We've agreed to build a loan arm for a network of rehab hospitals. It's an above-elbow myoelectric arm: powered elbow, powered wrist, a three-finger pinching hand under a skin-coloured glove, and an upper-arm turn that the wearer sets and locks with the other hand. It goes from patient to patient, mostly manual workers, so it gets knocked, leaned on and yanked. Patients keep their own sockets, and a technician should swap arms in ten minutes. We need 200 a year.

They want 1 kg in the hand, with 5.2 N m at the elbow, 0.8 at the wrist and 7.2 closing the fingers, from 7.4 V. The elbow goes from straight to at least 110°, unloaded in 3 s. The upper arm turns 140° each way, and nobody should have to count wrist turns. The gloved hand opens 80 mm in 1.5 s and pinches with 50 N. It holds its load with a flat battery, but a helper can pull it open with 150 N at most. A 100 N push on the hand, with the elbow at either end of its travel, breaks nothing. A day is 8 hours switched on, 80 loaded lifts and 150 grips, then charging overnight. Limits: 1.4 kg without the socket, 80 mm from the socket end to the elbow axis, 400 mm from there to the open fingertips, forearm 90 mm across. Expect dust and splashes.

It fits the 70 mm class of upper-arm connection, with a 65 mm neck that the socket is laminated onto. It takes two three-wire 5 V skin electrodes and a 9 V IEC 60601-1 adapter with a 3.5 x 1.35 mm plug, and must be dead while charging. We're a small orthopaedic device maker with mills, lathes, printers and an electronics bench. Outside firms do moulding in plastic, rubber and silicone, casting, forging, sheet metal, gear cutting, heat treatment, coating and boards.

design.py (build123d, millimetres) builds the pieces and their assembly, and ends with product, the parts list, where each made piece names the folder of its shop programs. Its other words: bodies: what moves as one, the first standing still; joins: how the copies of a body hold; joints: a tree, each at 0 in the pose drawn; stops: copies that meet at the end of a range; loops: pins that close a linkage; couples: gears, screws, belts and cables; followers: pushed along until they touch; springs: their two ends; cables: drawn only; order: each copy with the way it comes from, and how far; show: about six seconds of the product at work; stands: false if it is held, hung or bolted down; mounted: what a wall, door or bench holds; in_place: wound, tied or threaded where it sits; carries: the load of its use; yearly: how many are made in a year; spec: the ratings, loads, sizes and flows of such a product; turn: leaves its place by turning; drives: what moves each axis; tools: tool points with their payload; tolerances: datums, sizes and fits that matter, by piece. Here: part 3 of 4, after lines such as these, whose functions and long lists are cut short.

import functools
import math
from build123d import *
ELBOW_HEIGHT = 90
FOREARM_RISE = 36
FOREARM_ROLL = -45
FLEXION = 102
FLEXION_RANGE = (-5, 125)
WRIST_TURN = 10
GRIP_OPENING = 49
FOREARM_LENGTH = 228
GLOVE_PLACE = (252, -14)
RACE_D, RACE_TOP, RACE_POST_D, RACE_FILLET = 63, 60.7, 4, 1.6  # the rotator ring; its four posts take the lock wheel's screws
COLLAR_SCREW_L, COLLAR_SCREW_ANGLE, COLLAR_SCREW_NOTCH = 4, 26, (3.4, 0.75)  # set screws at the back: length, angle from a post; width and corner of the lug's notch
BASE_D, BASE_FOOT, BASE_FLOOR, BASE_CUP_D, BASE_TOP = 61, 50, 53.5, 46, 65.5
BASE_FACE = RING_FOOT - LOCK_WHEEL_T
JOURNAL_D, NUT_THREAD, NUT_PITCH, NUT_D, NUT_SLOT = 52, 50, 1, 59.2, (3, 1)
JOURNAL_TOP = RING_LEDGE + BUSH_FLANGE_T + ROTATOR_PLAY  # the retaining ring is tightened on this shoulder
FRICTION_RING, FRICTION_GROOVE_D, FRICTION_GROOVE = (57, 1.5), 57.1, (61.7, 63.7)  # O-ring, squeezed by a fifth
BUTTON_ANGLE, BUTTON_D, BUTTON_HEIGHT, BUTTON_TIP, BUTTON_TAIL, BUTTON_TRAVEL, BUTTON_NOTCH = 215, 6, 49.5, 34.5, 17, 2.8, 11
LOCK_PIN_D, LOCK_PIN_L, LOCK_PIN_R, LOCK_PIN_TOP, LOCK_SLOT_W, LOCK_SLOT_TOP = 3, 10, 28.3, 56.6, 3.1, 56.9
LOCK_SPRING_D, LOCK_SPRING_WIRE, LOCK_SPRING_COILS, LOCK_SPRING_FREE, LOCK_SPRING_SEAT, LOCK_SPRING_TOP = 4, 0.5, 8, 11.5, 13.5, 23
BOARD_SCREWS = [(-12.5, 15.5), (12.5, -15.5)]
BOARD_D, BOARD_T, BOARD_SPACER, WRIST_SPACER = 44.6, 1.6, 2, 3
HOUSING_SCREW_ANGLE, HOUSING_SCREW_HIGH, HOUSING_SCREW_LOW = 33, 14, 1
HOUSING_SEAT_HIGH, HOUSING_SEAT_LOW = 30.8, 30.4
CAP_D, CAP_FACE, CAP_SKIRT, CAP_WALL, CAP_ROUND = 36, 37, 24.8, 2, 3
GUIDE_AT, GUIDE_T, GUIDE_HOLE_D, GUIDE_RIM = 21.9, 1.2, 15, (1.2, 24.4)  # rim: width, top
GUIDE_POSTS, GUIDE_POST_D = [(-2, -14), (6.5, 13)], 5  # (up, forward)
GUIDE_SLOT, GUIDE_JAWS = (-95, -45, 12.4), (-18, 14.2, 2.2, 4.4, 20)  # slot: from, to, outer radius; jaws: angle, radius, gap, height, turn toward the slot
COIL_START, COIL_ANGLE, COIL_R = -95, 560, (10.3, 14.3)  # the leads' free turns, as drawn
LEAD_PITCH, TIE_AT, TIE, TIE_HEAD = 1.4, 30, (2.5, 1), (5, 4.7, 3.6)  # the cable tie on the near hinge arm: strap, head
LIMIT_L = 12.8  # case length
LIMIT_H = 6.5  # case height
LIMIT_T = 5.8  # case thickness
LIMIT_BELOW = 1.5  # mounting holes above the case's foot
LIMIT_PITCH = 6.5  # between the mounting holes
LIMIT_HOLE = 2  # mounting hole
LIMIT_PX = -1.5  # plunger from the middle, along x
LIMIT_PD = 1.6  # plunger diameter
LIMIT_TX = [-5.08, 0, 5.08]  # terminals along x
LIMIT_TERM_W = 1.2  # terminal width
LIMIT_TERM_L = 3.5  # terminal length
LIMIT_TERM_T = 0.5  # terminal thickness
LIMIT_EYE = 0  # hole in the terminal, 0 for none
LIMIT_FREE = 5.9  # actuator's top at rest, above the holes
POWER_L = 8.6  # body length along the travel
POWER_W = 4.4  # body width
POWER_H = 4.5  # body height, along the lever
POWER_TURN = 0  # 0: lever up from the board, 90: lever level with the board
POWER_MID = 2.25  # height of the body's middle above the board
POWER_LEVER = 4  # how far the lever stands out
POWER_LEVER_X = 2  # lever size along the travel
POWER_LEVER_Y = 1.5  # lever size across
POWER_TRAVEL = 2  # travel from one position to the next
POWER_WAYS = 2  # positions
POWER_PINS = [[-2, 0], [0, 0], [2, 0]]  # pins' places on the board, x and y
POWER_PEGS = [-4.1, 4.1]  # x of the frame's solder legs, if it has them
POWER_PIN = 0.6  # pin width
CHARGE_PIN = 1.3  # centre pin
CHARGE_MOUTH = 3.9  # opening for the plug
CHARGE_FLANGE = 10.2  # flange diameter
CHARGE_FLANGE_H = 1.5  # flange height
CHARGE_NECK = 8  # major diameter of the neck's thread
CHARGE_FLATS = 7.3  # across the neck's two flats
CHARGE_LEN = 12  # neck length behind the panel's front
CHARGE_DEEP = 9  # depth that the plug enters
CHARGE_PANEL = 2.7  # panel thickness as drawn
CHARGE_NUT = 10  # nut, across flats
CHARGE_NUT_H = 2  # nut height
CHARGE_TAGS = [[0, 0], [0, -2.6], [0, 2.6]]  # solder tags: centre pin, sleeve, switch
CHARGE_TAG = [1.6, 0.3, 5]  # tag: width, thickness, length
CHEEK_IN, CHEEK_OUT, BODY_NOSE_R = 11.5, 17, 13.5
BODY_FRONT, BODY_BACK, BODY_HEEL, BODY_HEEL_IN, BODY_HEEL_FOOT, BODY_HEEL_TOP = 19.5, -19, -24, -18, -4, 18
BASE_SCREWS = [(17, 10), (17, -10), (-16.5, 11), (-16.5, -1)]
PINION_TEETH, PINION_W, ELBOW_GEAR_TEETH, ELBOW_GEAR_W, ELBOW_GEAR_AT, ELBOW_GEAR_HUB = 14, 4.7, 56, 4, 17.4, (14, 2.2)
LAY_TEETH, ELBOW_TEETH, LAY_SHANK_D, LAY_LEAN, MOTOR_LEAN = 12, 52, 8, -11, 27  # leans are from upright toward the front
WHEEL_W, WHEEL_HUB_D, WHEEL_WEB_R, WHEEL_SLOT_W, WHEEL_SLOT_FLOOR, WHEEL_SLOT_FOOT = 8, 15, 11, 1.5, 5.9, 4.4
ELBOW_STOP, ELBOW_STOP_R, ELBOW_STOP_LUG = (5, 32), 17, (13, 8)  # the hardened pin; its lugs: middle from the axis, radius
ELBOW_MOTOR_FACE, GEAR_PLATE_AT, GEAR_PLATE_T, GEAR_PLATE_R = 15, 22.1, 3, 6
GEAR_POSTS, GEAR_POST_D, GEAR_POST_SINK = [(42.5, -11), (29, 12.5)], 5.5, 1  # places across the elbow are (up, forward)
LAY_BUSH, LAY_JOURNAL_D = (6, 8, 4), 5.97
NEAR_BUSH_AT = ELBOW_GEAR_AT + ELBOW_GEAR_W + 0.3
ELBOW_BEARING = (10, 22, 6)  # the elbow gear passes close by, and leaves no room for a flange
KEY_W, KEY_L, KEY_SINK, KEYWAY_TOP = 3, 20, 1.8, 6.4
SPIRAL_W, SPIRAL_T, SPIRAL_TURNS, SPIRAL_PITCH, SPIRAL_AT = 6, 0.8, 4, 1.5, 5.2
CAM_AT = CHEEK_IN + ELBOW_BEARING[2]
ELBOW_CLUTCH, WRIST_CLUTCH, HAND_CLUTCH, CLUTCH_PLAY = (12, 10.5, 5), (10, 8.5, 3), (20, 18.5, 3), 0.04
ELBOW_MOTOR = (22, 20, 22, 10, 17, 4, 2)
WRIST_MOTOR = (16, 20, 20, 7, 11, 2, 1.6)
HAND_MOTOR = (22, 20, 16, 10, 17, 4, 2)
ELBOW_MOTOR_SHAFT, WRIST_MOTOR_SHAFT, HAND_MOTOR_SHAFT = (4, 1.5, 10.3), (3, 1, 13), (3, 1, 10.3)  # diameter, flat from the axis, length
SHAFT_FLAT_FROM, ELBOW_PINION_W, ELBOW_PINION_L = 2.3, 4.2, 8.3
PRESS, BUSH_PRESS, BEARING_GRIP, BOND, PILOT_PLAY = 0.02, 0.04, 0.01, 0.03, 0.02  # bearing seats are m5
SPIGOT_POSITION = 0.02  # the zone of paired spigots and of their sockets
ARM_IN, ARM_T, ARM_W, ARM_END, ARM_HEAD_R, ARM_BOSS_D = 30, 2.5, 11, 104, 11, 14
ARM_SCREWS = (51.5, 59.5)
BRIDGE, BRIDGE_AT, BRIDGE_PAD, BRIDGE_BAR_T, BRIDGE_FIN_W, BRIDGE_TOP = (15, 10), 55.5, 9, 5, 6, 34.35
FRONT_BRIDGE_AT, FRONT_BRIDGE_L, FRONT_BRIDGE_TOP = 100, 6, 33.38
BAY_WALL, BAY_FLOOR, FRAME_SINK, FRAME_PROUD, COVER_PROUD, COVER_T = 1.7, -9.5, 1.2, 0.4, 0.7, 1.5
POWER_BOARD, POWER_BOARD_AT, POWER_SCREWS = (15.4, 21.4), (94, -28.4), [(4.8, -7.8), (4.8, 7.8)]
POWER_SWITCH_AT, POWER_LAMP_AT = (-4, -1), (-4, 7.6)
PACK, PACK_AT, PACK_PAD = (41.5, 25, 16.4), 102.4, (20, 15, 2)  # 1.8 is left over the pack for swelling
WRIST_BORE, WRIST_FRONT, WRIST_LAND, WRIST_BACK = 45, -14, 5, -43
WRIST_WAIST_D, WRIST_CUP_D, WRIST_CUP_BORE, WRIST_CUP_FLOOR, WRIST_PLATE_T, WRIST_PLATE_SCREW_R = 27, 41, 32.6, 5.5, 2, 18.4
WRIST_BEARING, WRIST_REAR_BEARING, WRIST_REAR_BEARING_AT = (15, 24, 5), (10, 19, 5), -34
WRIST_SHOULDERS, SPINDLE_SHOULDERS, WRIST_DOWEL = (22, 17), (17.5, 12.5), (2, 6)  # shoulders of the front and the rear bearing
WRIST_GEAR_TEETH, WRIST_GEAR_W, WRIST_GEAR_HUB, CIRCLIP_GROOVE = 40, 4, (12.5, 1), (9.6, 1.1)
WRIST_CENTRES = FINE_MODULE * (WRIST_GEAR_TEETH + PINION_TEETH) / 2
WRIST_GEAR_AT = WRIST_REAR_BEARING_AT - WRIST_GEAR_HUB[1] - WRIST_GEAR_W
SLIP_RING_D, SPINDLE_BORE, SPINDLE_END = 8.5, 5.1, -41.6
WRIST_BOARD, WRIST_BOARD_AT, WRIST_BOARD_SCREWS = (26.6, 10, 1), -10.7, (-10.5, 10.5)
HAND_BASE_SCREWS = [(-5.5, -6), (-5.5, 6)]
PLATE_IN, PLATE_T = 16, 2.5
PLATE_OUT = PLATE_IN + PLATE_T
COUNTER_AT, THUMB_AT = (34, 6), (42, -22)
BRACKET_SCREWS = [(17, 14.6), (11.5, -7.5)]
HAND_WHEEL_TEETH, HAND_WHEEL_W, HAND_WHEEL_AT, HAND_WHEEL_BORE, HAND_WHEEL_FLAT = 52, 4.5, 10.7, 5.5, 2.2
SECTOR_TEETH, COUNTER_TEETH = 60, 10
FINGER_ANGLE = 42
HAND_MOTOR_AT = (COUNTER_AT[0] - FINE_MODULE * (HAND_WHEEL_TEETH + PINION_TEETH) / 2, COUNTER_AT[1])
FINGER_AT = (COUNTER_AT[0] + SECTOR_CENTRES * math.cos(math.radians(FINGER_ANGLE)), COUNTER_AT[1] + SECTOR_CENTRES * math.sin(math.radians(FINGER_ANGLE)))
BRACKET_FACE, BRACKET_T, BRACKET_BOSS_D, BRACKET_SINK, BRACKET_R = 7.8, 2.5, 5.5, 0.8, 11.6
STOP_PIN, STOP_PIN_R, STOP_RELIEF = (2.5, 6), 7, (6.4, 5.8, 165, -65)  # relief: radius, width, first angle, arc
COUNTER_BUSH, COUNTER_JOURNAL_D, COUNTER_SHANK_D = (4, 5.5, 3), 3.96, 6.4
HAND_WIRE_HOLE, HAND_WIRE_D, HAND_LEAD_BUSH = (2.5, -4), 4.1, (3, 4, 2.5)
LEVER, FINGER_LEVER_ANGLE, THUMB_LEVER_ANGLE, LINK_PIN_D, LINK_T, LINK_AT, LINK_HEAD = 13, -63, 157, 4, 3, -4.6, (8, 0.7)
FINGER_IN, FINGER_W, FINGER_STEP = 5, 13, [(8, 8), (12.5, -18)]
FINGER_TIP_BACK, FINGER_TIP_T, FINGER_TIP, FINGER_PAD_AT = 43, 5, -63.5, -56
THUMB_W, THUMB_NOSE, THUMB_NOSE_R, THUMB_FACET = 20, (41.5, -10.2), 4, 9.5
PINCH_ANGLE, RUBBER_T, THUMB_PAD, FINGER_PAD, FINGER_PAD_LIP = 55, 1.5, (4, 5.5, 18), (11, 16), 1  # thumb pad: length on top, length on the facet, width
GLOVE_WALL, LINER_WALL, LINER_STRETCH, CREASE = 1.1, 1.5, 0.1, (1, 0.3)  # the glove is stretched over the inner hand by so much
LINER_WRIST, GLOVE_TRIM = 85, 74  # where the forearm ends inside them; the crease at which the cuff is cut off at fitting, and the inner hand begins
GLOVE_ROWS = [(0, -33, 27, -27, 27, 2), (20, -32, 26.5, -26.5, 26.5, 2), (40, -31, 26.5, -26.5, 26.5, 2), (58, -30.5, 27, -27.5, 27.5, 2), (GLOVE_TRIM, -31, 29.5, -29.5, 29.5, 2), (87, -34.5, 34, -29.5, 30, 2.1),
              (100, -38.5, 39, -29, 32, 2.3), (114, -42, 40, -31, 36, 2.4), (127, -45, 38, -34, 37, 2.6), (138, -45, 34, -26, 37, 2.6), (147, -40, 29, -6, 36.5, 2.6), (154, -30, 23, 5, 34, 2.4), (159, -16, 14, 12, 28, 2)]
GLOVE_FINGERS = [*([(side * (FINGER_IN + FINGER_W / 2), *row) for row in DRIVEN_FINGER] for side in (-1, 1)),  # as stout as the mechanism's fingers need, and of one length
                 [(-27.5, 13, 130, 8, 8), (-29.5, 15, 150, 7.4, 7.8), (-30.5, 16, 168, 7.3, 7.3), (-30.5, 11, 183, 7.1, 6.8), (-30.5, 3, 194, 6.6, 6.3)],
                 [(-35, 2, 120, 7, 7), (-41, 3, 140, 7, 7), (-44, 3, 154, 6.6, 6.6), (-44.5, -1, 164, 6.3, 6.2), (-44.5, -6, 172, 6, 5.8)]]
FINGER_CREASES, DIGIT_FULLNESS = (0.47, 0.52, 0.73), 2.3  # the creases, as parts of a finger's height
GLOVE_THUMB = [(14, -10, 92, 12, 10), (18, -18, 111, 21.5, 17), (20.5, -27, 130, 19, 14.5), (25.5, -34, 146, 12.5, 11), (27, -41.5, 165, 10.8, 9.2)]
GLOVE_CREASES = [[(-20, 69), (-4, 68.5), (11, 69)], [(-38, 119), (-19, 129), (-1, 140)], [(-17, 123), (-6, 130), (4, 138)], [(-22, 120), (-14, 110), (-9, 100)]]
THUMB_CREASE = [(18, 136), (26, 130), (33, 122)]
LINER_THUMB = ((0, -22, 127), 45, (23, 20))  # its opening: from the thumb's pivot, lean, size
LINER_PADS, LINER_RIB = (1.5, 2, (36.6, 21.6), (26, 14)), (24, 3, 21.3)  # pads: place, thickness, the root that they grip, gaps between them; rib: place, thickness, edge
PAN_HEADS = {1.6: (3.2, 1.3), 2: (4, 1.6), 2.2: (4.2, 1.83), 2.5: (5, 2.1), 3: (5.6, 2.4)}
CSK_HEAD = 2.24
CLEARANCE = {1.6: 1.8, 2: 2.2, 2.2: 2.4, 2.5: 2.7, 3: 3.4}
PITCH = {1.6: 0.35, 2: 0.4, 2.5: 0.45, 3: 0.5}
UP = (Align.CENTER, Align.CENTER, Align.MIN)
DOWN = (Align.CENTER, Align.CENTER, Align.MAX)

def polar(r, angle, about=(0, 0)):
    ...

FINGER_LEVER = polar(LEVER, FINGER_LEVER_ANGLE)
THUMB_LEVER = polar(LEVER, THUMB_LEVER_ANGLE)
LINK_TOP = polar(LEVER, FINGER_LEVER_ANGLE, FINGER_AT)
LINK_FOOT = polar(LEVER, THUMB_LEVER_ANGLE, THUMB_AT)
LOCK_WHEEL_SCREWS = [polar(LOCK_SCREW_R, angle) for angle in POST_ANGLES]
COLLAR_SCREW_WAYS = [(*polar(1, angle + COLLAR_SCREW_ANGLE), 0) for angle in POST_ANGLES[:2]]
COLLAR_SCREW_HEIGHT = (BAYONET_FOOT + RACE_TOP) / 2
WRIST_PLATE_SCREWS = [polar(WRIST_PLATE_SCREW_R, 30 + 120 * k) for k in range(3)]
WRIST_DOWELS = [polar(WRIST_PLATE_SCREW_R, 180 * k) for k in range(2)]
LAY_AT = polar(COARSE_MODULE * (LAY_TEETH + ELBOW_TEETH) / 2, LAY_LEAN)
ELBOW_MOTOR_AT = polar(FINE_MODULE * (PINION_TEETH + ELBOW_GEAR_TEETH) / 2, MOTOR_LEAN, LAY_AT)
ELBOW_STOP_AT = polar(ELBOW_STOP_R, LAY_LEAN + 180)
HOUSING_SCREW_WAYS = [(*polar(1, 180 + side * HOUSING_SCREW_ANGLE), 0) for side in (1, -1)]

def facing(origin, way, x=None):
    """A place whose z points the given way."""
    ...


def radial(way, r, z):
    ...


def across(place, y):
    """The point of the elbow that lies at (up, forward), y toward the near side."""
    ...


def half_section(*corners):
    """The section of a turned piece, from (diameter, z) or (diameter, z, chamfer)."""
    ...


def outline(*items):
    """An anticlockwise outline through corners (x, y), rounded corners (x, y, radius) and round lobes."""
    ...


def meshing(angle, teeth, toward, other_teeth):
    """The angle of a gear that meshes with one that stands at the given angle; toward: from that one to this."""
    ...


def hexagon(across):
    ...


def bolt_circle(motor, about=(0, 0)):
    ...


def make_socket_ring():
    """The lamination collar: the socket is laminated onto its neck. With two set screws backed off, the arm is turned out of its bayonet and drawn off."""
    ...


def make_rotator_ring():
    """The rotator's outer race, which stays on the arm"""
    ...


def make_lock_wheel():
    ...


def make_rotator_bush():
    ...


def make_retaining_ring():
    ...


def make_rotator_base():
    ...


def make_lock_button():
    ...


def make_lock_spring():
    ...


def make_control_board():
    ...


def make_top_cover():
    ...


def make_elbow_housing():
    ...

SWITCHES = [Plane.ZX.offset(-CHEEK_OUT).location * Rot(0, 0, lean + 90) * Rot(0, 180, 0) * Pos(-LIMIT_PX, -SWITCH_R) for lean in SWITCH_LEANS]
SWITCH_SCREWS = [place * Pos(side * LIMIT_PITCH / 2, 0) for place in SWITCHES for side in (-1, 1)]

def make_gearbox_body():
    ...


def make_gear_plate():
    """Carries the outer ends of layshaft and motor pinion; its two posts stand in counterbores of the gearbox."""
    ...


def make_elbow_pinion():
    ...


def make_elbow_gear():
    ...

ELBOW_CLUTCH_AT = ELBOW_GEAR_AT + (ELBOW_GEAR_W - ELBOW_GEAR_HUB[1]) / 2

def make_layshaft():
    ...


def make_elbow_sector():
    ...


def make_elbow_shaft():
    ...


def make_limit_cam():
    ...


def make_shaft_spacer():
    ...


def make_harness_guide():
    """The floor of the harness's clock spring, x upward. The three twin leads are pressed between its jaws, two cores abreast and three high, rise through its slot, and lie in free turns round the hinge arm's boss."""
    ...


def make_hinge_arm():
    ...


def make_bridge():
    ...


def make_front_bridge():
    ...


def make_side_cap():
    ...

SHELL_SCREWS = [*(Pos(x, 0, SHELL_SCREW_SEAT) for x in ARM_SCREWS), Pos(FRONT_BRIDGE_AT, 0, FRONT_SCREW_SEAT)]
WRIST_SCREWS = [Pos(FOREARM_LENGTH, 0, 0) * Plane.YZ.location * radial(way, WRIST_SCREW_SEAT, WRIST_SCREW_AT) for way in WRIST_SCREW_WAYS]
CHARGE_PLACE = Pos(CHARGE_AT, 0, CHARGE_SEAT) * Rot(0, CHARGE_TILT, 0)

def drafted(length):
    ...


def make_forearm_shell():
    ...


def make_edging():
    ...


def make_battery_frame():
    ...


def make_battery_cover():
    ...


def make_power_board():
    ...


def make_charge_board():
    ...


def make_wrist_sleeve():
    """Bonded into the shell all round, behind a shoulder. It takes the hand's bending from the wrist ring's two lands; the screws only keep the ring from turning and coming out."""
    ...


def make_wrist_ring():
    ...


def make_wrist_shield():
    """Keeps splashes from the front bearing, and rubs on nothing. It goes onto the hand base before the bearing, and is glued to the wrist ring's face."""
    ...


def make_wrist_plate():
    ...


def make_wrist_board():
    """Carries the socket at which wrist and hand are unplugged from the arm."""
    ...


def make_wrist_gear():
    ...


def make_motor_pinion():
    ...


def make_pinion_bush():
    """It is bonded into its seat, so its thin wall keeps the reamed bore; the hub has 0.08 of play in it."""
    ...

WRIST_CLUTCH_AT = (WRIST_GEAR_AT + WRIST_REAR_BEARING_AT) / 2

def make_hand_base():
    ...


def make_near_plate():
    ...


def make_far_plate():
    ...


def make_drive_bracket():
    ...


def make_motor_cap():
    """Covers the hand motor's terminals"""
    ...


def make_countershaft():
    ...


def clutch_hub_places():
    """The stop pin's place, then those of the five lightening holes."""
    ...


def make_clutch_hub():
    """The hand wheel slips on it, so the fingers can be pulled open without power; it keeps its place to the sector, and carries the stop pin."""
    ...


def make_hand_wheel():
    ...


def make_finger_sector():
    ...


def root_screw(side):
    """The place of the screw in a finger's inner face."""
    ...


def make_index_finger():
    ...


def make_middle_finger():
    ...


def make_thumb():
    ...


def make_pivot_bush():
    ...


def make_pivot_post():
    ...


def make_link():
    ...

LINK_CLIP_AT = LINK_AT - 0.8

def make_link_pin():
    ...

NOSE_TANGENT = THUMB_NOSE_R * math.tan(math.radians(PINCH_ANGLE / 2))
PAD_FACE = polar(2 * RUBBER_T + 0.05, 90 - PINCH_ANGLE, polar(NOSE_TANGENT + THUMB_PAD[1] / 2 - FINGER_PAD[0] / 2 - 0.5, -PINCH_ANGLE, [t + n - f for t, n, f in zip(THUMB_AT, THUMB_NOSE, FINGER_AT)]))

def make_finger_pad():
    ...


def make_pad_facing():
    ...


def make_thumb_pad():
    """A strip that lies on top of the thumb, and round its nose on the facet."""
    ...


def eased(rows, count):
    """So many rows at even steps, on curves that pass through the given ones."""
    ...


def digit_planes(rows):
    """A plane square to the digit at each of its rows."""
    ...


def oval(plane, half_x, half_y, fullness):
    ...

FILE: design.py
def digit(rows, wall):
    """A round-ended finger or thumb, less the wall; rows: (x, y, z, half width, half depth)."""
    end, rows = digit_planes(rows)[-1], [(*spot, a - wall, b - wall) for *spot, a, b in rows]
    wide, deep = rows[-1][3:]
    tip = [(*end.offset(deep * rise).origin, wide * part, deep * part) for part, rise in (polar(1, angle) for angle in (20, 40, 60, 76))]
    rows = list(eased(rows + tip, 26))
    return Solid.make_loft([oval(plane, a, b, DIGIT_FULLNESS) for plane, (*_, a, b) in zip(digit_planes(rows), rows)])


@functools.cache
def palm(wall=0, past=0):
    """Cuff and palm, less the wall; past: how far it runs on below the cuff."""
    rows = [(z - wall * min(max((z - 127) / 20, 0), 1) if z else -past, *sizes) for z, *sizes in GLOVE_ROWS]
    return Solid.make_loft([oval(Plane(origin=((left + right) / 2, (front + back) / 2, z)), (right - left) / 2 - wall, (back - front) / 2 - wall, fullness) for z, left, right, front, back, fullness in eased(rows, 26)])


def glove_fingers(wall):
    return [digit(rows, wall) for rows in GLOVE_FINGERS]


def creased(skin, under, lines, y=0):
    """The skin with creases on the palm's side of y, as deep as the solid under it; lines: three points (x, z) each."""
    with BuildPart() as creases:
        with BuildSketch(Plane.XZ.offset(-y)):
            for points in lines:
                SlotArc(Edge.make_three_point_arc(*points), CREASE[0])
        extrude(amount=60)
        add(under, mode=Mode.SUBTRACT)
    return skin - creases.part

@functools.cache
def glove_outside():
    deep, fingers = CREASE[1], []
    for rows in GLOVE_FINGERS:
        (x, y, _, wide, _), root, tip = rows[2], rows[0][2], rows[-1][2]
        lines = [[(x + 0.6 * wide * side, root + part * (tip - root) - 0.4 * (side == 0)) for side in (-1, 0, 1)] for part in FINGER_CREASES]
        fingers.append(creased(digit(rows, 0), digit(rows, deep), lines, y - 4))
    trim_line = Solid.make_cylinder(40, CREASE[0], Plane.XY.offset(GLOVE_TRIM - CREASE[0] / 2)) - palm(deep)
    return (creased(palm(), palm(deep), GLOVE_CREASES) - trim_line).fuse(*fingers, creased(digit(GLOVE_THUMB, 0), digit(GLOVE_THUMB, deep), [THUMB_CREASE], -27))


@functools.cache
def glove_inside():
    return palm(GLOVE_WALL, 1).fuse(*glove_fingers(GLOVE_WALL), digit(GLOVE_THUMB, GLOVE_WALL))


def make_glove():
    """Drawn as supplied, with its long cuff. The wrist turns all round, so the cuff is cut off at the wrist's crease: no part of the glove grips the forearm."""
    with BuildPart() as glove:
        add(glove_outside())
        add(glove_inside(), mode=Mode.SUBTRACT)
    return glove.part


LINER_SKINS = (GLOVE_WALL - LINER_STRETCH, GLOVE_WALL + LINER_WALL)  # the inner hand's two faces, under the glove's outside


def thumb_opening():
    start, lean, size = LINER_THUMB
    with BuildPart() as opening:
        with BuildSketch(Pos(start) * Rot(lean, 0, 0)):
            RectangleRounded(*size, 3)
        extrude(amount=30)
    return opening.part


@functools.cache
def liner_outside():
    with BuildPart() as outside:
        add(palm(LINER_SKINS[0], 1).fuse(*glove_fingers(LINER_SKINS[0])))
        split(bisect_by=Plane.XY.offset(GLOVE_TRIM))
    return outside.part


@functools.cache
def liner_inside():
    (pads_at, pads_t, root, gaps), (rib_at, rib_t, rib_edge) = LINER_PADS, LINER_RIB
    with BuildPart() as inside:
        add(palm(LINER_SKINS[1], 1))
        with BuildSketch(Plane.XY.offset(LINER_WRIST + pads_at)):
            Rectangle(100, 100)
            for size in (root, (gaps[0], 100), (100, gaps[1])):
                Rectangle(*size, mode=Mode.SUBTRACT)
        extrude(amount=pads_t, mode=Mode.SUBTRACT)  # four pads grip the side plates' roots, and keep the skirt 1 clear of the forearm
        with Locations((0, rib_edge, LINER_WRIST + rib_at)):
            Box(100, 30, rib_t, align=(Align.CENTER, Align.MIN, Align.MIN), mode=Mode.SUBTRACT)  # stands on the side plates, and holds the back of the hand off the sector's teeth
        add(glove_fingers(LINER_SKINS[1]))
    return inside.part


def make_inner_hand():
    """Goes over the mechanism under the glove, and turns with it: it lines both fingers to their tips, and shapes the other two. The thumb comes out through its opening"""
    with BuildPart() as liner:
        add(liner_outside())
        add([liner_inside(), thumb_opening()], mode=Mode.SUBTRACT)
    return liner.part


THUMB_CAP_PLACE = digit_planes(GLOVE_THUMB)[-1].location
THUMB_CAP_FOOT = -22


def thumb_cap_skin(wall):
    with BuildPart() as skin:
        add(THUMB_CAP_PLACE.inverse() * digit(GLOVE_THUMB, wall))
        split(bisect_by=Plane.XY.offset(THUMB_CAP_FOOT))
    return skin.part


def make_thumb_cap():
    """Is stretched over the thumb, and keeps its edges from the glove"""
    with BuildPart() as cap:
        add(thumb_cap_skin(LINER_SKINS[0]))
        add(thumb_cap_skin(LINER_SKINS[1]), mode=Mode.SUBTRACT)
    return cap.part


# Bought parts


def make_sleeve(bore, outside, length):
    with BuildPart() as sleeve:
        Cylinder(outside / 2, length, align=UP)
        Hole(bore / 2)
    return sleeve.part


def make_sunk_screw(d, length):
    head = CSK_HEAD * d
    with BuildPart() as screw:
        revolve(half_section((0, 0), (head, 0), (d, (d - head) / 2), (d, -length, 0.1 * d), (0, -length)), Axis.Z)
        extrude(hexagon(0.65 * d), 0.44 * d, dir=(0, 0, -1), mode=Mode.SUBTRACT)
    return screw.part


def make_pan_screw(d, length, point=0):
    head, high = PAN_HEADS[d]
    tip = [(d, point - length), (0.4, -length)] if point else [(d, -length, 0.12 * d)]
    with BuildPart() as screw:
        revolve(half_section((0, high), (head, high), (head, 0), (d, 0), *tip, (0, -length)), Axis.Z)
        fillet(screw.edges().group_by(Axis.Z)[-1], 0.55 * high)
        with BuildSketch(Plane.XY.offset(high)):
            Rectangle(0.9 * d, 0.2 * d)
            Rectangle(0.2 * d, 0.9 * d)
        extrude(amount=-0.55 * high, mode=Mode.SUBTRACT)
    return screw.part


def make_set_screw(d, length):
    with BuildPart() as screw:
        revolve(half_section((0, 0), (d, 0), (d, -length, 0.12 * d), (0, -length)), Axis.Z)
        extrude(hexagon(d / 2), 0.52 * d, dir=(0, 0, -1), mode=Mode.SUBTRACT)
    return screw.part


def make_dowel(d, length):
    with BuildPart() as dowel:
        Cylinder(d / 2, length, align=UP)
        chamfer(dowel.edges().filter_by(GeomType.CIRCLE), 0.1 * d)
    return dowel.part


def make_key():
    with BuildPart() as key:
        with BuildSketch():
            SlotOverall(KEY_L, KEY_W)
        extrude(amount=KEY_W)
    return key.part


def make_e_clip():
    with BuildPart() as clip:
        with BuildSketch():
            Circle(3.5)
            Circle(1.6, mode=Mode.SUBTRACT)
            with Locations((3, 0)):
                Rectangle(6, 2.6, mode=Mode.SUBTRACT)
        extrude(amount=0.6)
    return clip.part


def make_circlip():
    with BuildPart() as clip:
        with BuildSketch():
            with Locations((0, 0.36)):
                Circle(6.25)
            with Locations((-2.9, -2.8), (2.9, -2.8)):
                Rectangle(3, 9, align=(Align.CENTER, Align.MAX))
            Circle(8.1, mode=Mode.INTERSECT)
            Circle(CIRCLIP_GROOVE[0] / 2, mode=Mode.SUBTRACT)
            Rectangle(2.8, 12, align=(Align.CENTER, Align.MAX), mode=Mode.SUBTRACT)
            with Locations((-2.9, -5.8), (2.9, -5.8)):
                Circle(0.75, mode=Mode.SUBTRACT)
        extrude(amount=1)
    return clip.part


def make_tolerance_ring(clutch):
    outside, inside, wide = clutch
    with BuildPart() as ring:
        Cylinder((outside + PRESS) / 2, wide)
        Hole((inside - PRESS) / 2)
        Box(outside, 0.6, wide, align=(Align.MIN, Align.CENTER, Align.CENTER), mode=Mode.SUBTRACT)
    return ring.part


def make_o_ring(inside, cord):
    with BuildPart() as ring:
        Torus((inside + cord) / 2, cord / 2)
    return ring.part


def make_charge_body():
    with BuildPart() as body:
        Cylinder(CHARGE_NECK / 2, CHARGE_LEN, align=DOWN)
        Box(CHARGE_NECK, CHARGE_FLATS, 2 * CHARGE_LEN, mode=Mode.INTERSECT)
        Cylinder(CHARGE_FLANGE / 2, CHARGE_FLANGE_H, align=UP)
        chamfer(body.edges().group_by(Axis.Z)[-1], 0.5)
        with Locations((0, 0, CHARGE_FLANGE_H)):
            Cylinder(CHARGE_MOUTH / 2, CHARGE_DEEP, align=DOWN, mode=Mode.SUBTRACT)
    return body.part


def make_charge_metal():
    wide, thick, long = CHARGE_TAG
    with BuildPart() as metal:
        with Locations((0, 0, CHARGE_FLANGE_H - CHARGE_DEEP)):
            Cylinder(CHARGE_PIN / 2, CHARGE_DEEP - 1, align=UP)
        fillet(metal.edges().group_by(Axis.Z)[-1], 0.3 * CHARGE_PIN)
        with Locations(*[(x, y, -CHARGE_LEN) for x, y in CHARGE_TAGS]):
            Box(wide, thick, long, align=DOWN)
    return metal.part


def make_charge_nut():
    with BuildPart() as nut:
        with BuildSketch(Plane.XY.offset(-CHARGE_PANEL)):
            add(hexagon(CHARGE_NUT))
            Circle(CHARGE_NECK / 2, mode=Mode.SUBTRACT)
        extrude(amount=-CHARGE_NUT_H)
    return nut.part


def make_inner_ring(size):
    bore, outside, width = size
    return make_sleeve(bore, bore + 0.32 * (outside - bore), width)


def make_outer_ring(size):
    bore, outside, width = size
    inside = bore + 0.38 * (outside - bore)
    with BuildPart() as ring:
        revolve(half_section((inside, 0), (outside, 0, 0.3), (outside, width, 0.3), (inside, width)), Axis.Z)
    return ring.part


def make_gear_motor(motor, shaft):
    d, gear, can, boss, _, _, thread = motor
    with BuildPart() as case:
        revolve(half_section((0, 1.5), (boss, 1.5, 0.2), (boss, 0), (d, 0, 0.4), (d, 0.5 - gear), (d - 0.8, 0.5 - gear), (d - 0.8, -gear), (d - 0.1, -gear), (d - 0.1, -gear - can, 0.6),
                             (d / 3, -gear - can), (d / 3, -gear - can - 1), (0, -gear - can - 1)), Axis.Z)
        with Locations((0.3 * d, 0, -gear - can), (-0.3 * d, 0, -gear - can)):
            Box(0.5, 1.8, 2, align=DOWN)  # terminals
        with Locations(*bolt_circle(motor)):
            Cylinder(thread / 2, 4, align=DOWN, mode=Mode.SUBTRACT)
        Cylinder(shaft[0] / 2 + 0.05, 8, mode=Mode.SUBTRACT)
    return case.part


def make_motor_shaft(shaft):
    d, flat, length = shaft
    with BuildPart() as output:
        revolve(half_section((0, -4), (d, -4), (d, length, 0.3), (0, length)), Axis.Z)
        with Locations((-flat - 2, 0, SHAFT_FLAT_FROM)):
            Box(4, 6, length, align=UP, mode=Mode.SUBTRACT)
    return output.part


def make_balance_spring():
    """A flat spiral: its inner end stands in the sector's hub, its outer end lies under the gearbox's heel.

    It is drawn as fitted, wound 55 degrees from free: 32 at full flexion, 162 (810 MPa) at full extension."""
    start, step = WHEEL_HUB_D / 2 + 0.1 + SPIRAL_T / 2, SPIRAL_PITCH / 2
    ends = [(-1) ** (k + 1) * (start + k * step) for k in range(2 * SPIRAL_TURNS + 1)]
    with BuildPart() as spring:
        with BuildSketch():
            with BuildLine():
                for grow in (-SPIRAL_T / 2, SPIRAL_T / 2):
                    for a, b in zip(ends, ends[1:]):
                        out = grow if a > 0 else -grow
                        ThreePointArc((a + out, 0), ((a + b) / 2, (b - a) / 2 - out), (b - out, 0))
                for x in (ends[0], ends[-1]):
                    Line((x - SPIRAL_T / 2, 0), (x + SPIRAL_T / 2, 0))
            make_face()
            with Locations((-start - SPIRAL_T / 2, WHEEL_SLOT_W / 2)):
                Rectangle(start + SPIRAL_T / 2 - WHEEL_SLOT_FLOOR - WHEEL_SLOT_W / 2, SPIRAL_T, align=(Align.MIN, Align.MAX))
            with Locations((ends[-1], 0)):
                Rectangle(SPIRAL_T, SPIRAL_T / 2 - BODY_HEEL_FOOT + ends[-1] * math.sin(math.radians(FLEXION - 90)), align=(Align.CENTER, Align.MIN))
            with Locations(Rot(0, 0, FLEXION + 90) * Pos(-ends[-1] - 0.8, BODY_HEEL_FOOT)):
                Rectangle(8, SPIRAL_T, align=(Align.MIN, Align.MAX))
        extrude(amount=SPIRAL_W)
    return spring.part


def make_limit_case():
    top = LIMIT_H - LIMIT_BELOW
    with BuildPart() as case:
        with Locations((0, top - LIMIT_H / 2, LIMIT_T / 2)):
            Box(LIMIT_L, LIMIT_H, LIMIT_T)
        chamfer(case.edges().filter_by(Axis.Z), 0.4)
        with Locations((-LIMIT_PITCH / 2, 0, LIMIT_T / 2), (LIMIT_PITCH / 2, 0, LIMIT_T / 2)):
            Cylinder(LIMIT_HOLE / 2, LIMIT_T, mode=Mode.SUBTRACT)
        with Locations(Location((LIMIT_PX, top - 1, LIMIT_T / 2), (90, 0, 0))):
            Cylinder(LIMIT_PD / 2 + 0.05, 2.4, mode=Mode.SUBTRACT)  # the plunger's guide
        with BuildSketch(Plane.XY.offset(LIMIT_T - 1.2)):
            with Locations((0, top - LIMIT_H / 2)):
                Rectangle(LIMIT_L, LIMIT_H)
                Rectangle(LIMIT_L - 0.4, LIMIT_H - 0.4, mode=Mode.SUBTRACT)
        extrude(amount=0.15, mode=Mode.SUBTRACT)  # joint of case and cover
    return case.part


def make_limit_plunger():
    foot = LIMIT_H - LIMIT_BELOW - 1.2
    with BuildPart() as plunger:
        with Locations(Location((LIMIT_PX, (LIMIT_FREE + foot) / 2, LIMIT_T / 2), (90, 0, 0))):
            Cylinder(LIMIT_PD / 2, LIMIT_FREE - foot)
        fillet(plunger.edges().group_by(Axis.Y)[-1], LIMIT_PD / 5)
    return plunger.part


def make_limit_terminals():
    with BuildPart() as tabs:
        with Locations(*[(x, -LIMIT_BELOW - LIMIT_TERM_L / 2, LIMIT_T / 2) for x in LIMIT_TX]):
            Box(LIMIT_TERM_T, LIMIT_TERM_L, LIMIT_TERM_W)
        if LIMIT_EYE:
            with Locations(*[Location((x, -LIMIT_BELOW - LIMIT_TERM_L + 2.2, LIMIT_T / 2), (0, 90, 0)) for x in LIMIT_TX]):
                Cylinder(LIMIT_EYE / 2, 2, mode=Mode.SUBTRACT)
    return tabs.part


def make_power_body():
    run = POWER_TRAVEL * (POWER_WAYS - 1)
    with BuildPart() as body:
        with Locations(Location((0, 0, POWER_MID), (POWER_TURN, 0, 0))):
            Box(POWER_L - 0.4, POWER_W - 0.4, POWER_H)  # base
            with Locations((0, 0, 0.4)):
                Box(POWER_L, POWER_W, POWER_H - 0.8)  # steel frame folded round it
            with Locations((0, 0, POWER_H / 2)):
                Box(POWER_LEVER_X + run + 0.2, POWER_LEVER_Y + 0.2, 2, mode=Mode.SUBTRACT)
        with Locations(*[(x, y, -1.2) for x, y in POWER_PINS]):
            Box(POWER_PIN, 0.4, 4)
        for x in POWER_PEGS:
            with Locations((x, 0, -1)):
                Box(0.3, 1.1, 4)
    return body.part


def make_power_lever():
    with BuildPart() as lever:
        with Locations(Location((-POWER_TRAVEL * (POWER_WAYS - 1) / 2, 0, POWER_MID), (POWER_TURN, 0, 0))):
            with Locations((0, 0, POWER_H / 2 - 0.95)):
                Box(POWER_LEVER_X, POWER_LEVER_Y, POWER_LEVER + 0.95, align=(Align.CENTER, Align.CENTER, Align.MIN))
    return lever.part


def make_battery_pack():
    with BuildPart() as pack:
        Box(*PACK, align=(Align.MIN, Align.CENTER, Align.MAX))
        fillet(pack.edges(), 1.2)
    return pack.part


def make_pack_pad():
    with BuildPart() as pad:
        Box(*PACK_PAD, align=DOWN)
    return pad.part


def make_cable_tie():
    """Drawn closed round the hinge arm and the leads that lie under it."""
    (wide, thick), half, top = TIE, ARM_W / 2 + drafted(ARM_END - TIE_AT + TIE[0]), ARM_IN + ARM_T
    with BuildPart() as tie:
        with BuildSketch(Plane.YZ):
            loop = add(outline((half, top), (-half, top), (-half, ARM_IN), (-2, ARM_IN - LEAD_PITCH), (2, ARM_IN - LEAD_PITCH), (half, ARM_IN)))
            offset(amount=thick)
            add(loop, mode=Mode.SUBTRACT)
        extrude(amount=wide / 2, both=True)
        with Locations((0, 0, ARM_IN - LEAD_PITCH)):
            Box(TIE_HEAD[1], TIE_HEAD[0], TIE_HEAD[2], align=DOWN)
    return tie.part


def make_slip_ring():
    with BuildPart() as stator:
        revolve(half_section((0, -14), (SLIP_RING_D, -14, 0.4), (SLIP_RING_D, 0), (10, 0), (10, 0.8), (5.1, 0.8), (5.1, -6), (0, -6)), Axis.Z)
    return stator.part


def make_slip_rotor():
    with BuildPart() as rotor:
        revolve(half_section((0, -5.95), (5, -5.95), (5, 6, 0.3), (0, 6)), Axis.Z)
    return rotor.part


# Frames of the links
ARM = Pos(0, 0, ELBOW_HEIGHT) * Rot(0, -FOREARM_RISE, 0) * Rot(FOREARM_ROLL, 0, 0)
HINGE = ARM * Rot(90, 0, 0)
UPPER = ARM * Rot(0, 270 - FLEXION, 0) * Rot(0, 0, 180)
ACROSS = UPPER * Plane.ZX.location
WRIST = ARM * Pos(FOREARM_LENGTH, 0, 0) * Plane.YZ.location
SPINDLE = WRIST * Rot(0, 0, WRIST_TURN)
PALM = ARM * Pos(FOREARM_LENGTH, 0, 0) * Rot(90 + WRIST_TURN, 0, 0)
FLIP = Rot(180, 0, 0)
SIDES = (Location(), FLIP)

LAY_TURN = meshing(180 - FLEXION, ELBOW_TEETH, LAY_LEAN, LAY_TEETH)
COUNTER_TURN = meshing(0, SECTOR_TEETH, FINGER_ANGLE + 180, COUNTER_TEETH)
LAYSHAFT = ACROSS * Pos(*LAY_AT) * Rot(0, 0, LAY_TURN)
ELBOW_DRIVE = ACROSS * Pos(*ELBOW_MOTOR_AT, ELBOW_MOTOR_FACE)
ELBOW_ROTOR = ELBOW_DRIVE * Rot(0, 0, meshing(LAY_TURN, ELBOW_GEAR_TEETH, MOTOR_LEAN, PINION_TEETH))
WRIST_DRIVE = WRIST * Pos(0, WRIST_CENTRES, WRIST_BACK - WRIST_PLATE_T)
WRIST_ROTOR = WRIST_DRIVE * Rot(0, 0, meshing(WRIST_TURN, WRIST_GEAR_TEETH, 90, PINION_TEETH))
WRIST_PLUG = WRIST * Pos(0, WRIST_BOARD_AT, WRIST_BACK - WRIST_PLATE_T - WRIST_SPACER) * FLIP
HAND_DRIVE = PALM * Pos(*HAND_MOTOR_AT, BRACKET_FACE)
HAND_ROTOR = HAND_DRIVE * Rot(0, 0, meshing(COUNTER_TURN, HAND_WHEEL_TEETH, 180, PINION_TEETH))
COUNTER = PALM * Pos(*COUNTER_AT) * Rot(0, 0, COUNTER_TURN)
FINGERS = PALM * Pos(*FINGER_AT)
THUMB = PALM * Pos(*THUMB_AT)
LINK = PALM * Pos(*LINK_FOOT, LINK_AT) * Rot(0, 0, math.degrees(math.atan2(LINK_TOP[1] - LINK_FOOT[1], LINK_TOP[0] - LINK_FOOT[0])))
BUTTON = UPPER * facing((0, 0, BUTTON_HEIGHT), (*polar(1, BUTTON_ANGLE), 0), (0, 0, 1))
LIMITS = [UPPER * place for place in SWITCHES]
BOARD = UPPER * Pos(0, 0, BASE_FLOOR + BOARD_SPACER)
POWER = ARM * Pos(POWER_BOARD_AT[0], 0, POWER_BOARD_AT[1]) * FLIP
POWER_SWITCH = POWER * Pos(*POWER_SWITCH_AT, BOARD_T) * Rot(0, 0, 90)
PADS = [FINGERS * Pos(0, 0, side * (FINGER_IN + FINGER_W / 2)) for side in (1, -1)]
CHARGE = ARM * CHARGE_PLACE
CHARGER = CHARGE * Pos(0, 0, -CHARGE_LEN) * FLIP

X, Y, Z = (1, 0, 0), (0, 1, 0), (0, 0, 1)
BACK_X, BACK_Y, BACK_Z = (-1, 0, 0), (0, -1, 0), (0, 0, -1)


def at(frame, *point):
    return [round(v, 5) for v in (frame * Pos(*point)).position]


def along(frame, way):
    return [round(v, 7) for v in ((frame * Pos(*way)).position - frame.position).normalized()]


def copies(name, count, first=1):
    return [f"{name}-{k}" for k in range(first, first + count)]


def bearing(name, k):
    return [f"{name} inner ring-{k}", f"{name} outer ring-{k}"]


def made(folder, material, finish, **more):
    return {"folder": folder, "material": material, "finish": finish, **more}


def bought(name, material, finish, grams, **more):
    return {"bought": name, "material": material, "finish": finish, "grams": grams, **more}


def thread(male, d, start, end, pitch=None):
    return {"male": male, "d": d, "pitch": pitch or PITCH[d], "from": list(start), "to": list(end)}


def motor_threads(motor):
    return [thread(False, motor[6], (x, y, 0), (x, y, -4)) for x, y in bolt_circle(motor)]


def placed_closely(d, points):
    return {"general": "ISO 2768-mK", "features": [{"at": list(point), "d": d, "position": SPIGOT_POSITION} for point in points]}


def hinge(name, on, moves, frame, way=Z, **more):
    return {"name": name, "type": "hinge", "on": on, "moves": moves, "at": at(frame), "axis": along(frame, way), **more}


def slide(name, on, moves, frame, way, travel, **more):
    return {"name": name, "type": "slide", "on": on, "moves": moves, "at": at(frame), "axis": along(frame, way), "range": [0, travel], **more}


def put(what, frame=None, way=Z, travel=20):
    names = [what] if isinstance(what, str) else what
    return {"put": names, "from": along(frame, way), "travel": travel} if frame else {"put": names}


def group(name, *steps):
    return {"group": name, "steps": list(steps)}


def cable(d, finish, *runs):
    """A cable through runs of (body, frame, points); at each point it heads from the one before to the next."""
    spots = [(body, Vector(at(frame, *p))) for body, frame, points in runs for p in points]
    heads = [(b[1] - a[1]).normalized() for a, b in zip(spots, spots[1:])]
    ways = [(a + b).normalized() for a, b in zip([heads[0], *heads], [*heads, heads[-1]])]
    return {"d": d, "finish": finish, "through": [[body, list(spot), list(way)] for (body, spot), way in zip(spots, ways)]}


def elbow_crossing(place):
    """A lead's runs from the gearbox's front through the guide's jaws and slot, round the clock spring and along the near hinge arm; place: in the flat bundle."""
    side, low, high, steps = place * LEAD_PITCH, GUIDE_AT - GUIDE_JAWS[3] / 2, GUIDE_AT + GUIDE_T + 2.4, 14
    about = lambda r, angle, y: across(polar(r, 90 - angle), y + side)
    coil = [about(COIL_R[0] + k / steps * (COIL_R[1] - COIL_R[0]), COIL_START - k / steps * COIL_ANGLE, high) for k in range(steps + 1)]
    entry = [(24.3, 11 + side, 19), (20.6, 17.6 + side, 9), (16.6, low + side, 1.5), about(GUIDE_JAWS[1], GUIDE_JAWS[0], low), about(11.8, GUIDE_SLOT[1], low + 0.3), about(10.5, sum(GUIDE_SLOT[:2]) / 2, (low + high) / 2)]
    under = ARM_IN - LEAD_PITCH / 2
    leaving = [(13.3, side / 2 - 5.6, 27.3 + 0.8 * side), (17.5, side - 1.8, 28.8 + side / 4), (23, side, under), (TIE_AT, side, under), (TIE_AT + 2 * TIE[0], side, under - 0.7)]
    return [("upper arm", UPPER, [*entry, *coil[:steps // 2]]), ("forearm", UPPER, coil[steps // 2:]), ("forearm", HINGE, leaving), ("forearm", ARM, [(42, -25, 5 + side), (55, -16, 14 + side)])]


if __name__ == "__main__":
    m2_sunk, m25_sunk, m25_pan, m3_pan = make_sunk_screw(2, 5), make_sunk_screw(2.5, 8), make_pan_screw(2.5, 8), make_pan_screw(3, 8)
    small_pinion, pinion_bush, lay_bush = make_motor_pinion(), make_pinion_bush(), make_sleeve(*LAY_BUSH)
    arm, cap, spiral, post, bush, pad = make_hinge_arm(), make_side_cap(), make_balance_spring(), make_pivot_post(), make_pivot_bush(), make_finger_pad()
    assembly = Compound(children=[
        UPPER * make_socket_ring(),  # Socket ring-1
        *[UPPER * radial(way, RACE_D / 2 + COLLAR_SCREW_L, COLLAR_SCREW_HEIGHT) * make_set_screw(3, COLLAR_SCREW_L) for way in COLLAR_SCREW_WAYS],  # Collar screw
        UPPER * make_rotator_ring(),  # Rotator ring-1
        UPPER * Pos(0, 0, BASE_FACE) * make_lock_wheel(),  # Lock wheel-1
        *[UPPER * Pos(x, y, BASE_FACE) * FLIP * m2_sunk for x, y in LOCK_WHEEL_SCREWS],  # Lock wheel screw
        UPPER * make_rotator_bush(),  # Rotator bush-1
        UPPER * make_retaining_ring(),  # Retaining ring-1
        UPPER * Pos(0, 0, sum(FRICTION_GROOVE) / 2) * make_o_ring(*FRICTION_RING),  # Friction ring-1
        UPPER * make_rotator_base(),  # Rotator base-1
        *[UPPER * Pos(x, y, BASE_FLOOR) * m25_sunk for x, y in BASE_SCREWS],  # Base screw
        BUTTON * make_lock_button(),  # Lock button-1
        BUTTON * Pos(0, 0, LOCK_SPRING_SEAT) * make_lock_spring(),  # Lock spring-1
        UPPER * Pos(*polar(LOCK_PIN_R, BUTTON_ANGLE), LOCK_PIN_TOP - LOCK_PIN_L) * make_dowel(LOCK_PIN_D, LOCK_PIN_L),  # Lock pin-1
        BOARD * make_control_board(),  # Control board-1
        *[BOARD * Pos(x, y, -BOARD_SPACER) * make_sleeve(CLEARANCE[2], 4, BOARD_SPACER) for x, y in BOARD_SCREWS],  # Board spacer
        *[BOARD * Pos(x, y, BOARD_T) * make_pan_screw(2, 6) for x, y in BOARD_SCREWS],  # Board screw
        UPPER * make_top_cover(),  # Top cover-1
        UPPER * make_elbow_housing(),  # Elbow housing-1
        *[UPPER * radial(way, HOUSING_SEAT_HIGH, HOUSING_SCREW_HIGH) * make_pan_screw(3, 10) for way in HOUSING_SCREW_WAYS],  # Housing screw
        *[UPPER * radial(way, HOUSING_SEAT_LOW, HOUSING_SCREW_LOW) * make_sunk_screw(2, 8) for way in HOUSING_SCREW_WAYS],  # Dome screw
        UPPER * make_gearbox_body(),  # Gearbox body-1
        ELBOW_DRIVE * make_gear_motor(ELBOW_MOTOR, ELBOW_MOTOR_SHAFT),  # Elbow motor-1
        *[ACROSS * Pos(*place, CHEEK_OUT) * m2_sunk for place in bolt_circle(ELBOW_MOTOR, ELBOW_MOTOR_AT)],  # Elbow motor screw
        ELBOW_ROTOR * make_motor_shaft(ELBOW_MOTOR_SHAFT),  # Elbow motor shaft-1
        ELBOW_ROTOR * Pos(0, 0, SHAFT_FLAT_FROM) * make_elbow_pinion(),  # Elbow pinion-1
        LAYSHAFT * make_layshaft(),  # Layshaft-1
        LAYSHAFT * Pos(0, 0, ELBOW_CLUTCH_AT) * make_tolerance_ring(ELBOW_CLUTCH),  # Elbow clutch ring-1
        LAYSHAFT * Pos(0, 0, ELBOW_GEAR_AT) * make_elbow_gear(),  # Elbow gear-1
        ACROSS * make_gear_plate(),  # Gear plate-1
        *[ACROSS * Pos(*place, GEAR_PLATE_AT + GEAR_PLATE_T) * make_sunk_screw(2.5, 14) for place in GEAR_POSTS],  # Gear plate screw
        *[ACROSS * Pos(*place, y) * lay_bush for place, y in ((LAY_AT, -CHEEK_IN - LAY_BUSH[2]), (LAY_AT, NEAR_BUSH_AT), (ELBOW_MOTOR_AT, NEAR_BUSH_AT))],  # Gearbox bush
        ACROSS * Pos(*ELBOW_STOP_AT, -ELBOW_STOP[1] / 2) * make_dowel(*ELBOW_STOP),  # Elbow stop pin-1
        HINGE * make_elbow_sector(),  # Elbow sector-1
        HINGE * make_elbow_shaft(),  # Elbow shaft-1
        HINGE * facing((ELBOW_BEARING[0] / 2 - KEY_SINK, 0, 0), (1, 0, 0), (0, 0, 1)) * make_key(),  # Key-1
        *[HINGE * Pos(0, 0, z) * spiral for z in (SPIRAL_AT, -SPIRAL_AT - SPIRAL_W)],  # Balance spring
        *[HINGE * side * Pos(0, 0, CHEEK_IN) * make_inner_ring(ELBOW_BEARING) for side in SIDES],  # Elbow bearing inner ring
        *[HINGE * side * Pos(0, 0, CHEEK_IN) * make_outer_ring(ELBOW_BEARING) for side in SIDES],  # Elbow bearing outer ring

        HINGE * Pos(0, 0, CAM_AT) * make_shaft_spacer(),  # Shaft spacer-1
        HINGE * FLIP * Pos(0, 0, CAM_AT) * make_limit_cam(),  # Limit cam-1
        *[place * make_limit_case() for place in LIMITS],  # Limit switch
        *[place * make_limit_terminals() for place in LIMITS],  # Limit switch terminals
        *[place * make_limit_plunger() for place in LIMITS],  # Limit switch plunger
        *[UPPER * place * Pos(0, 0, LIMIT_T) * make_pan_screw(1.6, 10) for place in SWITCH_SCREWS],  # Switch screw
        ACROSS * make_harness_guide(),  # Harness guide-1
        *[ACROSS * Pos(*place, GUIDE_AT + GUIDE_T) * make_sunk_screw(2, 10) for place in GUIDE_POSTS],  # Guide screw
        *[HINGE * side * arm for side in SIDES],  # Hinge arm
        HINGE * Pos(TIE_AT, 0, 0) * make_cable_tie(),  # Cable tie-1
        ARM * Pos(BRIDGE_AT, 0, 0) * make_bridge(),  # Bridge-1
        ARM * Pos(FRONT_BRIDGE_AT, 0, 0) * make_front_bridge(),  # Front bridge-1
        *[HINGE * side * Pos(x, 0, ARM_IN + ARM_T) * m25_sunk for side in SIDES for x in (*ARM_SCREWS, FRONT_BRIDGE_AT)],  # Arm screw
        *[HINGE * side * cap for side in SIDES],  # Side cap
        *[HINGE * side * Pos(0, 0, CAP_FACE) * make_sunk_screw(3, 16) for side in SIDES],  # Cap screw
        ARM * make_forearm_shell(),  # Forearm shell-1
        ARM * make_edging(),  # Edging-1
        *[ARM * place * make_sunk_screw(3, 10) for place in SHELL_SCREWS],  # Shell screw
        CHARGE * make_charge_body(),  # Charging socket-1
        CHARGE * make_charge_metal(),  # Charging socket contacts-1
        CHARGE * make_charge_nut(),  # Charging socket nut-1
        CHARGER * make_charge_board(),  # Charge board-1
        ARM * make_battery_frame(),  # Battery frame-1
        ARM * make_battery_cover(),  # Battery cover-1
        ARM * Pos(PACK_AT + PACK[0] / 2, 0, BAY_FLOOR) * make_pack_pad(),  # Pack pad-1
        ARM * Pos(PACK_AT, 0, BAY_FLOOR - PACK_PAD[2]) * make_battery_pack(),  # Battery pack-1
        POWER * make_power_board(),  # Power board-1
        *[POWER * Pos(x, y, BOARD_T) * make_pan_screw(2.2, 9.5, 1.76) for x, y in POWER_SCREWS],  # Power board screw
        POWER_SWITCH * make_power_body(),  # Power switch-1
        POWER_SWITCH * make_power_lever(),  # Power switch lever-1
        WRIST * make_wrist_sleeve(),  # Wrist sleeve-1
        WRIST * make_wrist_ring(),  # Wrist ring-1
        WRIST * Pos(0, 0, WRIST_FRONT) * make_wrist_shield(),  # Wrist shield-1
        *[ARM * place * make_sunk_screw(3, 8) for place in WRIST_SCREWS],  # Wrist screw
        WRIST * Pos(0, 0, WRIST_FRONT - WRIST_BEARING[2]) * make_inner_ring(WRIST_BEARING),  # Wrist bearing inner ring-1
        WRIST * Pos(0, 0, WRIST_FRONT - WRIST_BEARING[2]) * make_outer_ring(WRIST_BEARING),  # Wrist bearing outer ring-1
        WRIST * Pos(0, 0, WRIST_REAR_BEARING_AT) * make_inner_ring(WRIST_REAR_BEARING),  # Rear bearing inner ring-1
        WRIST * Pos(0, 0, WRIST_REAR_BEARING_AT) * make_outer_ring(WRIST_REAR_BEARING),  # Rear bearing outer ring-1
        WRIST * Pos(0, WRIST_CENTRES, WRIST_REAR_BEARING_AT) * pinion_bush,  # Pinion bush-1
        *[WRIST * Pos(x, y, WRIST_BACK - WRIST_PLATE_T) * make_dowel(*WRIST_DOWEL) for x, y in WRIST_DOWELS],  # Wrist dowel
        WRIST * Pos(0, 0, WRIST_BACK - WRIST_PLATE_T) * make_wrist_plate(),  # Wrist plate-1
        *[WRIST * Pos(x, y, WRIST_BACK - WRIST_PLATE_T) * FLIP * make_pan_screw(2, 5) for x, y in WRIST_PLATE_SCREWS],  # Wrist plate screw
        WRIST_DRIVE * make_gear_motor(WRIST_MOTOR, WRIST_MOTOR_SHAFT),  # Wrist motor-1
        *[WRIST_DRIVE * Pos(x, y, WRIST_PLATE_T) * make_pan_screw(1.6, 5) for x, y in bolt_circle(WRIST_MOTOR)],  # Wrist motor screw
        WRIST_ROTOR * make_motor_shaft(WRIST_MOTOR_SHAFT),  # Wrist motor shaft-1
        WRIST_ROTOR * Pos(0, 0, WRIST_GEAR_AT + (WRIST_GEAR_W - PINION_W) / 2 - WRIST_BACK + WRIST_PLATE_T) * small_pinion,  # Motor pinion-1
        SPINDLE * Pos(0, 0, WRIST_CLUTCH_AT) * make_tolerance_ring(WRIST_CLUTCH),  # Wrist clutch ring-1
        SPINDLE * Pos(0, 0, WRIST_GEAR_AT) * make_wrist_gear(),  # Wrist gear-1
        SPINDLE * Pos(0, 0, WRIST_GEAR_AT - 1) * Rot(0, 0, -90) * make_circlip(),  # Wrist circlip-1
        WRIST * Pos(0, 0, WRIST_BACK) * make_slip_ring(),  # Slip ring-1
        WRIST * Pos(0, 0, WRIST_BACK) * make_slip_rotor(),  # Slip ring rotor-1
        WRIST_PLUG * make_wrist_board(),  # Wrist board-1
        *[WRIST_PLUG * Pos(x, 0, -WRIST_SPACER) * make_sleeve(CLEARANCE[2], 4, WRIST_SPACER) for x in WRIST_BOARD_SCREWS],  # Wrist board spacer
        *[WRIST_PLUG * Pos(x, 0, WRIST_BOARD[2]) * make_pan_screw(2, 6) for x in WRIST_BOARD_SCREWS],  # Wrist board screw
        SPINDLE * make_hand_base(),  # Hand base-1
        PALM * Pos(0, 0, PLATE_IN) * make_near_plate(),  # Near plate-1
        PALM * Pos(0, 0, -PLATE_IN) * make_far_plate(),  # Far plate-1
        *[PALM * side * Pos(x, y, PLATE_OUT) * m25_sunk for side in SIDES for x, y in HAND_BASE_SCREWS],  # Hand plate screw
        PALM * Pos(*HAND_WIRE_HOLE, -PLATE_OUT) * make_sleeve(*HAND_LEAD_BUSH),  # Hand lead bush-1
        PALM * make_drive_bracket(),  # Drive bracket-1
        *[PALM * Pos(x, y, PLATE_OUT) * m25_pan for x, y in BRACKET_SCREWS],  # Bracket screw
        HAND_DRIVE * make_gear_motor(HAND_MOTOR, HAND_MOTOR_SHAFT),  # Hand motor-1
        *[HAND_DRIVE * Pos(x, y, BRACKET_T) * m2_sunk for x, y in bolt_circle(HAND_MOTOR)],  # Hand motor screw
        PALM * Pos(*HAND_MOTOR_AT) * FLIP * make_motor_cap(),  # Motor cap-1
        HAND_ROTOR * make_motor_shaft(HAND_MOTOR_SHAFT),  # Hand motor shaft-1
        HAND_ROTOR * Pos(0, 0, BRACKET_T + 0.3) * small_pinion,  # Motor pinion-2
        PALM * Pos(*HAND_MOTOR_AT, PLATE_IN) * pinion_bush,  # Pinion bush-2
        COUNTER * make_countershaft(),  # Countershaft-1
        COUNTER * Pos(0, 0, HAND_WHEEL_AT) * make_clutch_hub(),  # Clutch hub-1
        COUNTER * Pos(0, 0, HAND_WHEEL_AT + HAND_WHEEL_W / 2) * make_tolerance_ring(HAND_CLUTCH),  # Hand clutch ring-1
        COUNTER * Pos(0, 0, HAND_WHEEL_AT) * make_hand_wheel(),  # Hand wheel-1
        COUNTER * Pos(*clutch_hub_places()[0], BRACKET_FACE + 0.5) * make_dowel(*STOP_PIN),  # Stop pin-1
        *[COUNTER * side * Pos(0, 0, PLATE_OUT - COUNTER_BUSH[2]) * make_sleeve(*COUNTER_BUSH) for side in SIDES],  # Countershaft bush
        *[pivot * post for pivot in (FINGERS, THUMB)],  # Pivot post
        *[pivot * side * Pos(0, 0, PLATE_OUT) * make_pan_screw(3, 6) for side in SIDES for pivot in (FINGERS, THUMB)],  # Pivot screw
        *[pivot * bush for pivot in (FINGERS, THUMB)],  # Pivot bush
        FINGERS * make_finger_sector(),  # Finger sector-1
        FINGERS * make_index_finger(),  # Index finger-1
        FINGERS * make_middle_finger(),  # Middle finger-1
        FINGERS * Pos(*FINGER_LEVER, -15) * make_dowel(LINK_PIN_D, 30),  # Finger pin-1
        *[FINGERS * root_screw(side) * make_pan_screw(3, 5) for side in (1, -1)],  # Root screw
        *[place * pad for place in PADS],  # Finger pad
        *[place * Pos(*PAD_FACE) * Rot(0, 0, -PINCH_ANGLE) * Pos(FINGER_PAD[0] / 2, 0) * Rot(90, 0, 0) * make_pad_facing() for place in PADS],  # Pad facing
        *[place * facing((FINGER_TIP_BACK, FINGER_PAD_AT, 0), X) * make_pan_screw(2.5, 10) for place in PADS],  # Pad screw
        LINK * make_link(),  # Link-1
        THUMB * make_thumb(),  # Thumb-1
        THUMB * Pos(*THUMB_LEVER) * make_link_pin(),  # Link pin-1
        THUMB * Pos(*THUMB_LEVER, LINK_CLIP_AT) * make_e_clip(),  # Link clip-1
        THUMB * Pos(THUMB_NOSE[0] - NOSE_TANGENT, THUMB_NOSE[1]) * make_thumb_pad(),  # Thumb pad-1
        Pos(*GLOVE_PLACE) * make_glove(),  # Glove-1
        Pos(*GLOVE_PLACE) * make_inner_hand(),  # Inner hand-1
        Pos(*GLOVE_PLACE) * THUMB_CAP_PLACE * make_thumb_cap(),  # Thumb cap-1
    ])

TAN, SILVER, STEEL, BLACK = "#d9ae62 paint", "aluminium", "steel", "blackened steel"
ALLOY, HARD_ALLOY, GEAR_STEEL, BRONZE, STAINLESS, ACETAL = "aluminium 6061-T6", "aluminium 7075-T6", "alloy steel 42CrMo4", "phosphor bronze", "stainless steel 304", "acetal (POM)"
CASE_STEEL = "case-hardening steel 16MnCr5"
ELBOW_UNIT = "planetary gear motor 22 mm, 7.4 V, 2.4 ohm, 64:1, 155 rpm unloaded, 0.34 N m at 1.15 A, with back-drive lock"
WRIST_UNIT = "planetary gear motor 16 mm, 7.4 V, 9 ohm, 256:1, 45 rpm unloaded, 0.3 N m at 0.4 A, with back-drive lock"
HAND_UNIT = "planetary gear motor 22 mm, 7.4 V, 3.5 ohm, 84:1, 160 rpm unloaded, 0.36 N m at 1.45 A, with back-drive lock"
LIMIT_UNIT = "subminiature microswitch 12.8 x 6.5 x 5.8, 3 A 125 V, PCB"
POWER_UNIT = "slide switch SPDT, 8.6 x 4.4, 2 mm travel, lever 4"
CHARGE_UNIT = "DC barrel socket, panel 3.5 x 1.35, M8, 12 V 1 A"
SLIP_UNIT = "capsule slip ring 8.5 mm, 4 wires, 2 A"
ELBOW_BEARING_UNIT = "ball bearing 61900-2Z 10 x 22 x 6, static rating 1270 N"
OPEN, EXTEND, FLEX = GRIP_OPENING, FLEXION_RANGE[0] - FLEXION, FLEXION_RANGE[1] - FLEXION

product = {
    "name": "Above-elbow myoelectric arm with three-finger hand",
    "yearly": 200,
    "pieces": {
        "Socket ring": made("socket_ring", ALLOY, "#f0a61c anodised"),
        "Rotator ring": made("rotator_ring", ALLOY, SILVER),
        "Lock wheel": made("lock_wheel", STAINLESS, "stainless steel"),
        "Rotator bush": made("rotator_bush", ACETAL, "white plastic"),
        "Retaining ring": made("retaining_ring", ALLOY, SILVER, threads=[thread(False, NUT_THREAD, (0, 0, JOURNAL_TOP), (0, 0, BASE_TOP), NUT_PITCH)]),
        "Rotator base": made("rotator_base", ALLOY, SILVER, threads=[thread(True, NUT_THREAD, (0, 0, JOURNAL_TOP + 1.5), (0, 0, BASE_TOP), NUT_PITCH)]),
        "Lock button": made("lock_button", "stainless steel 303", "stainless steel"),
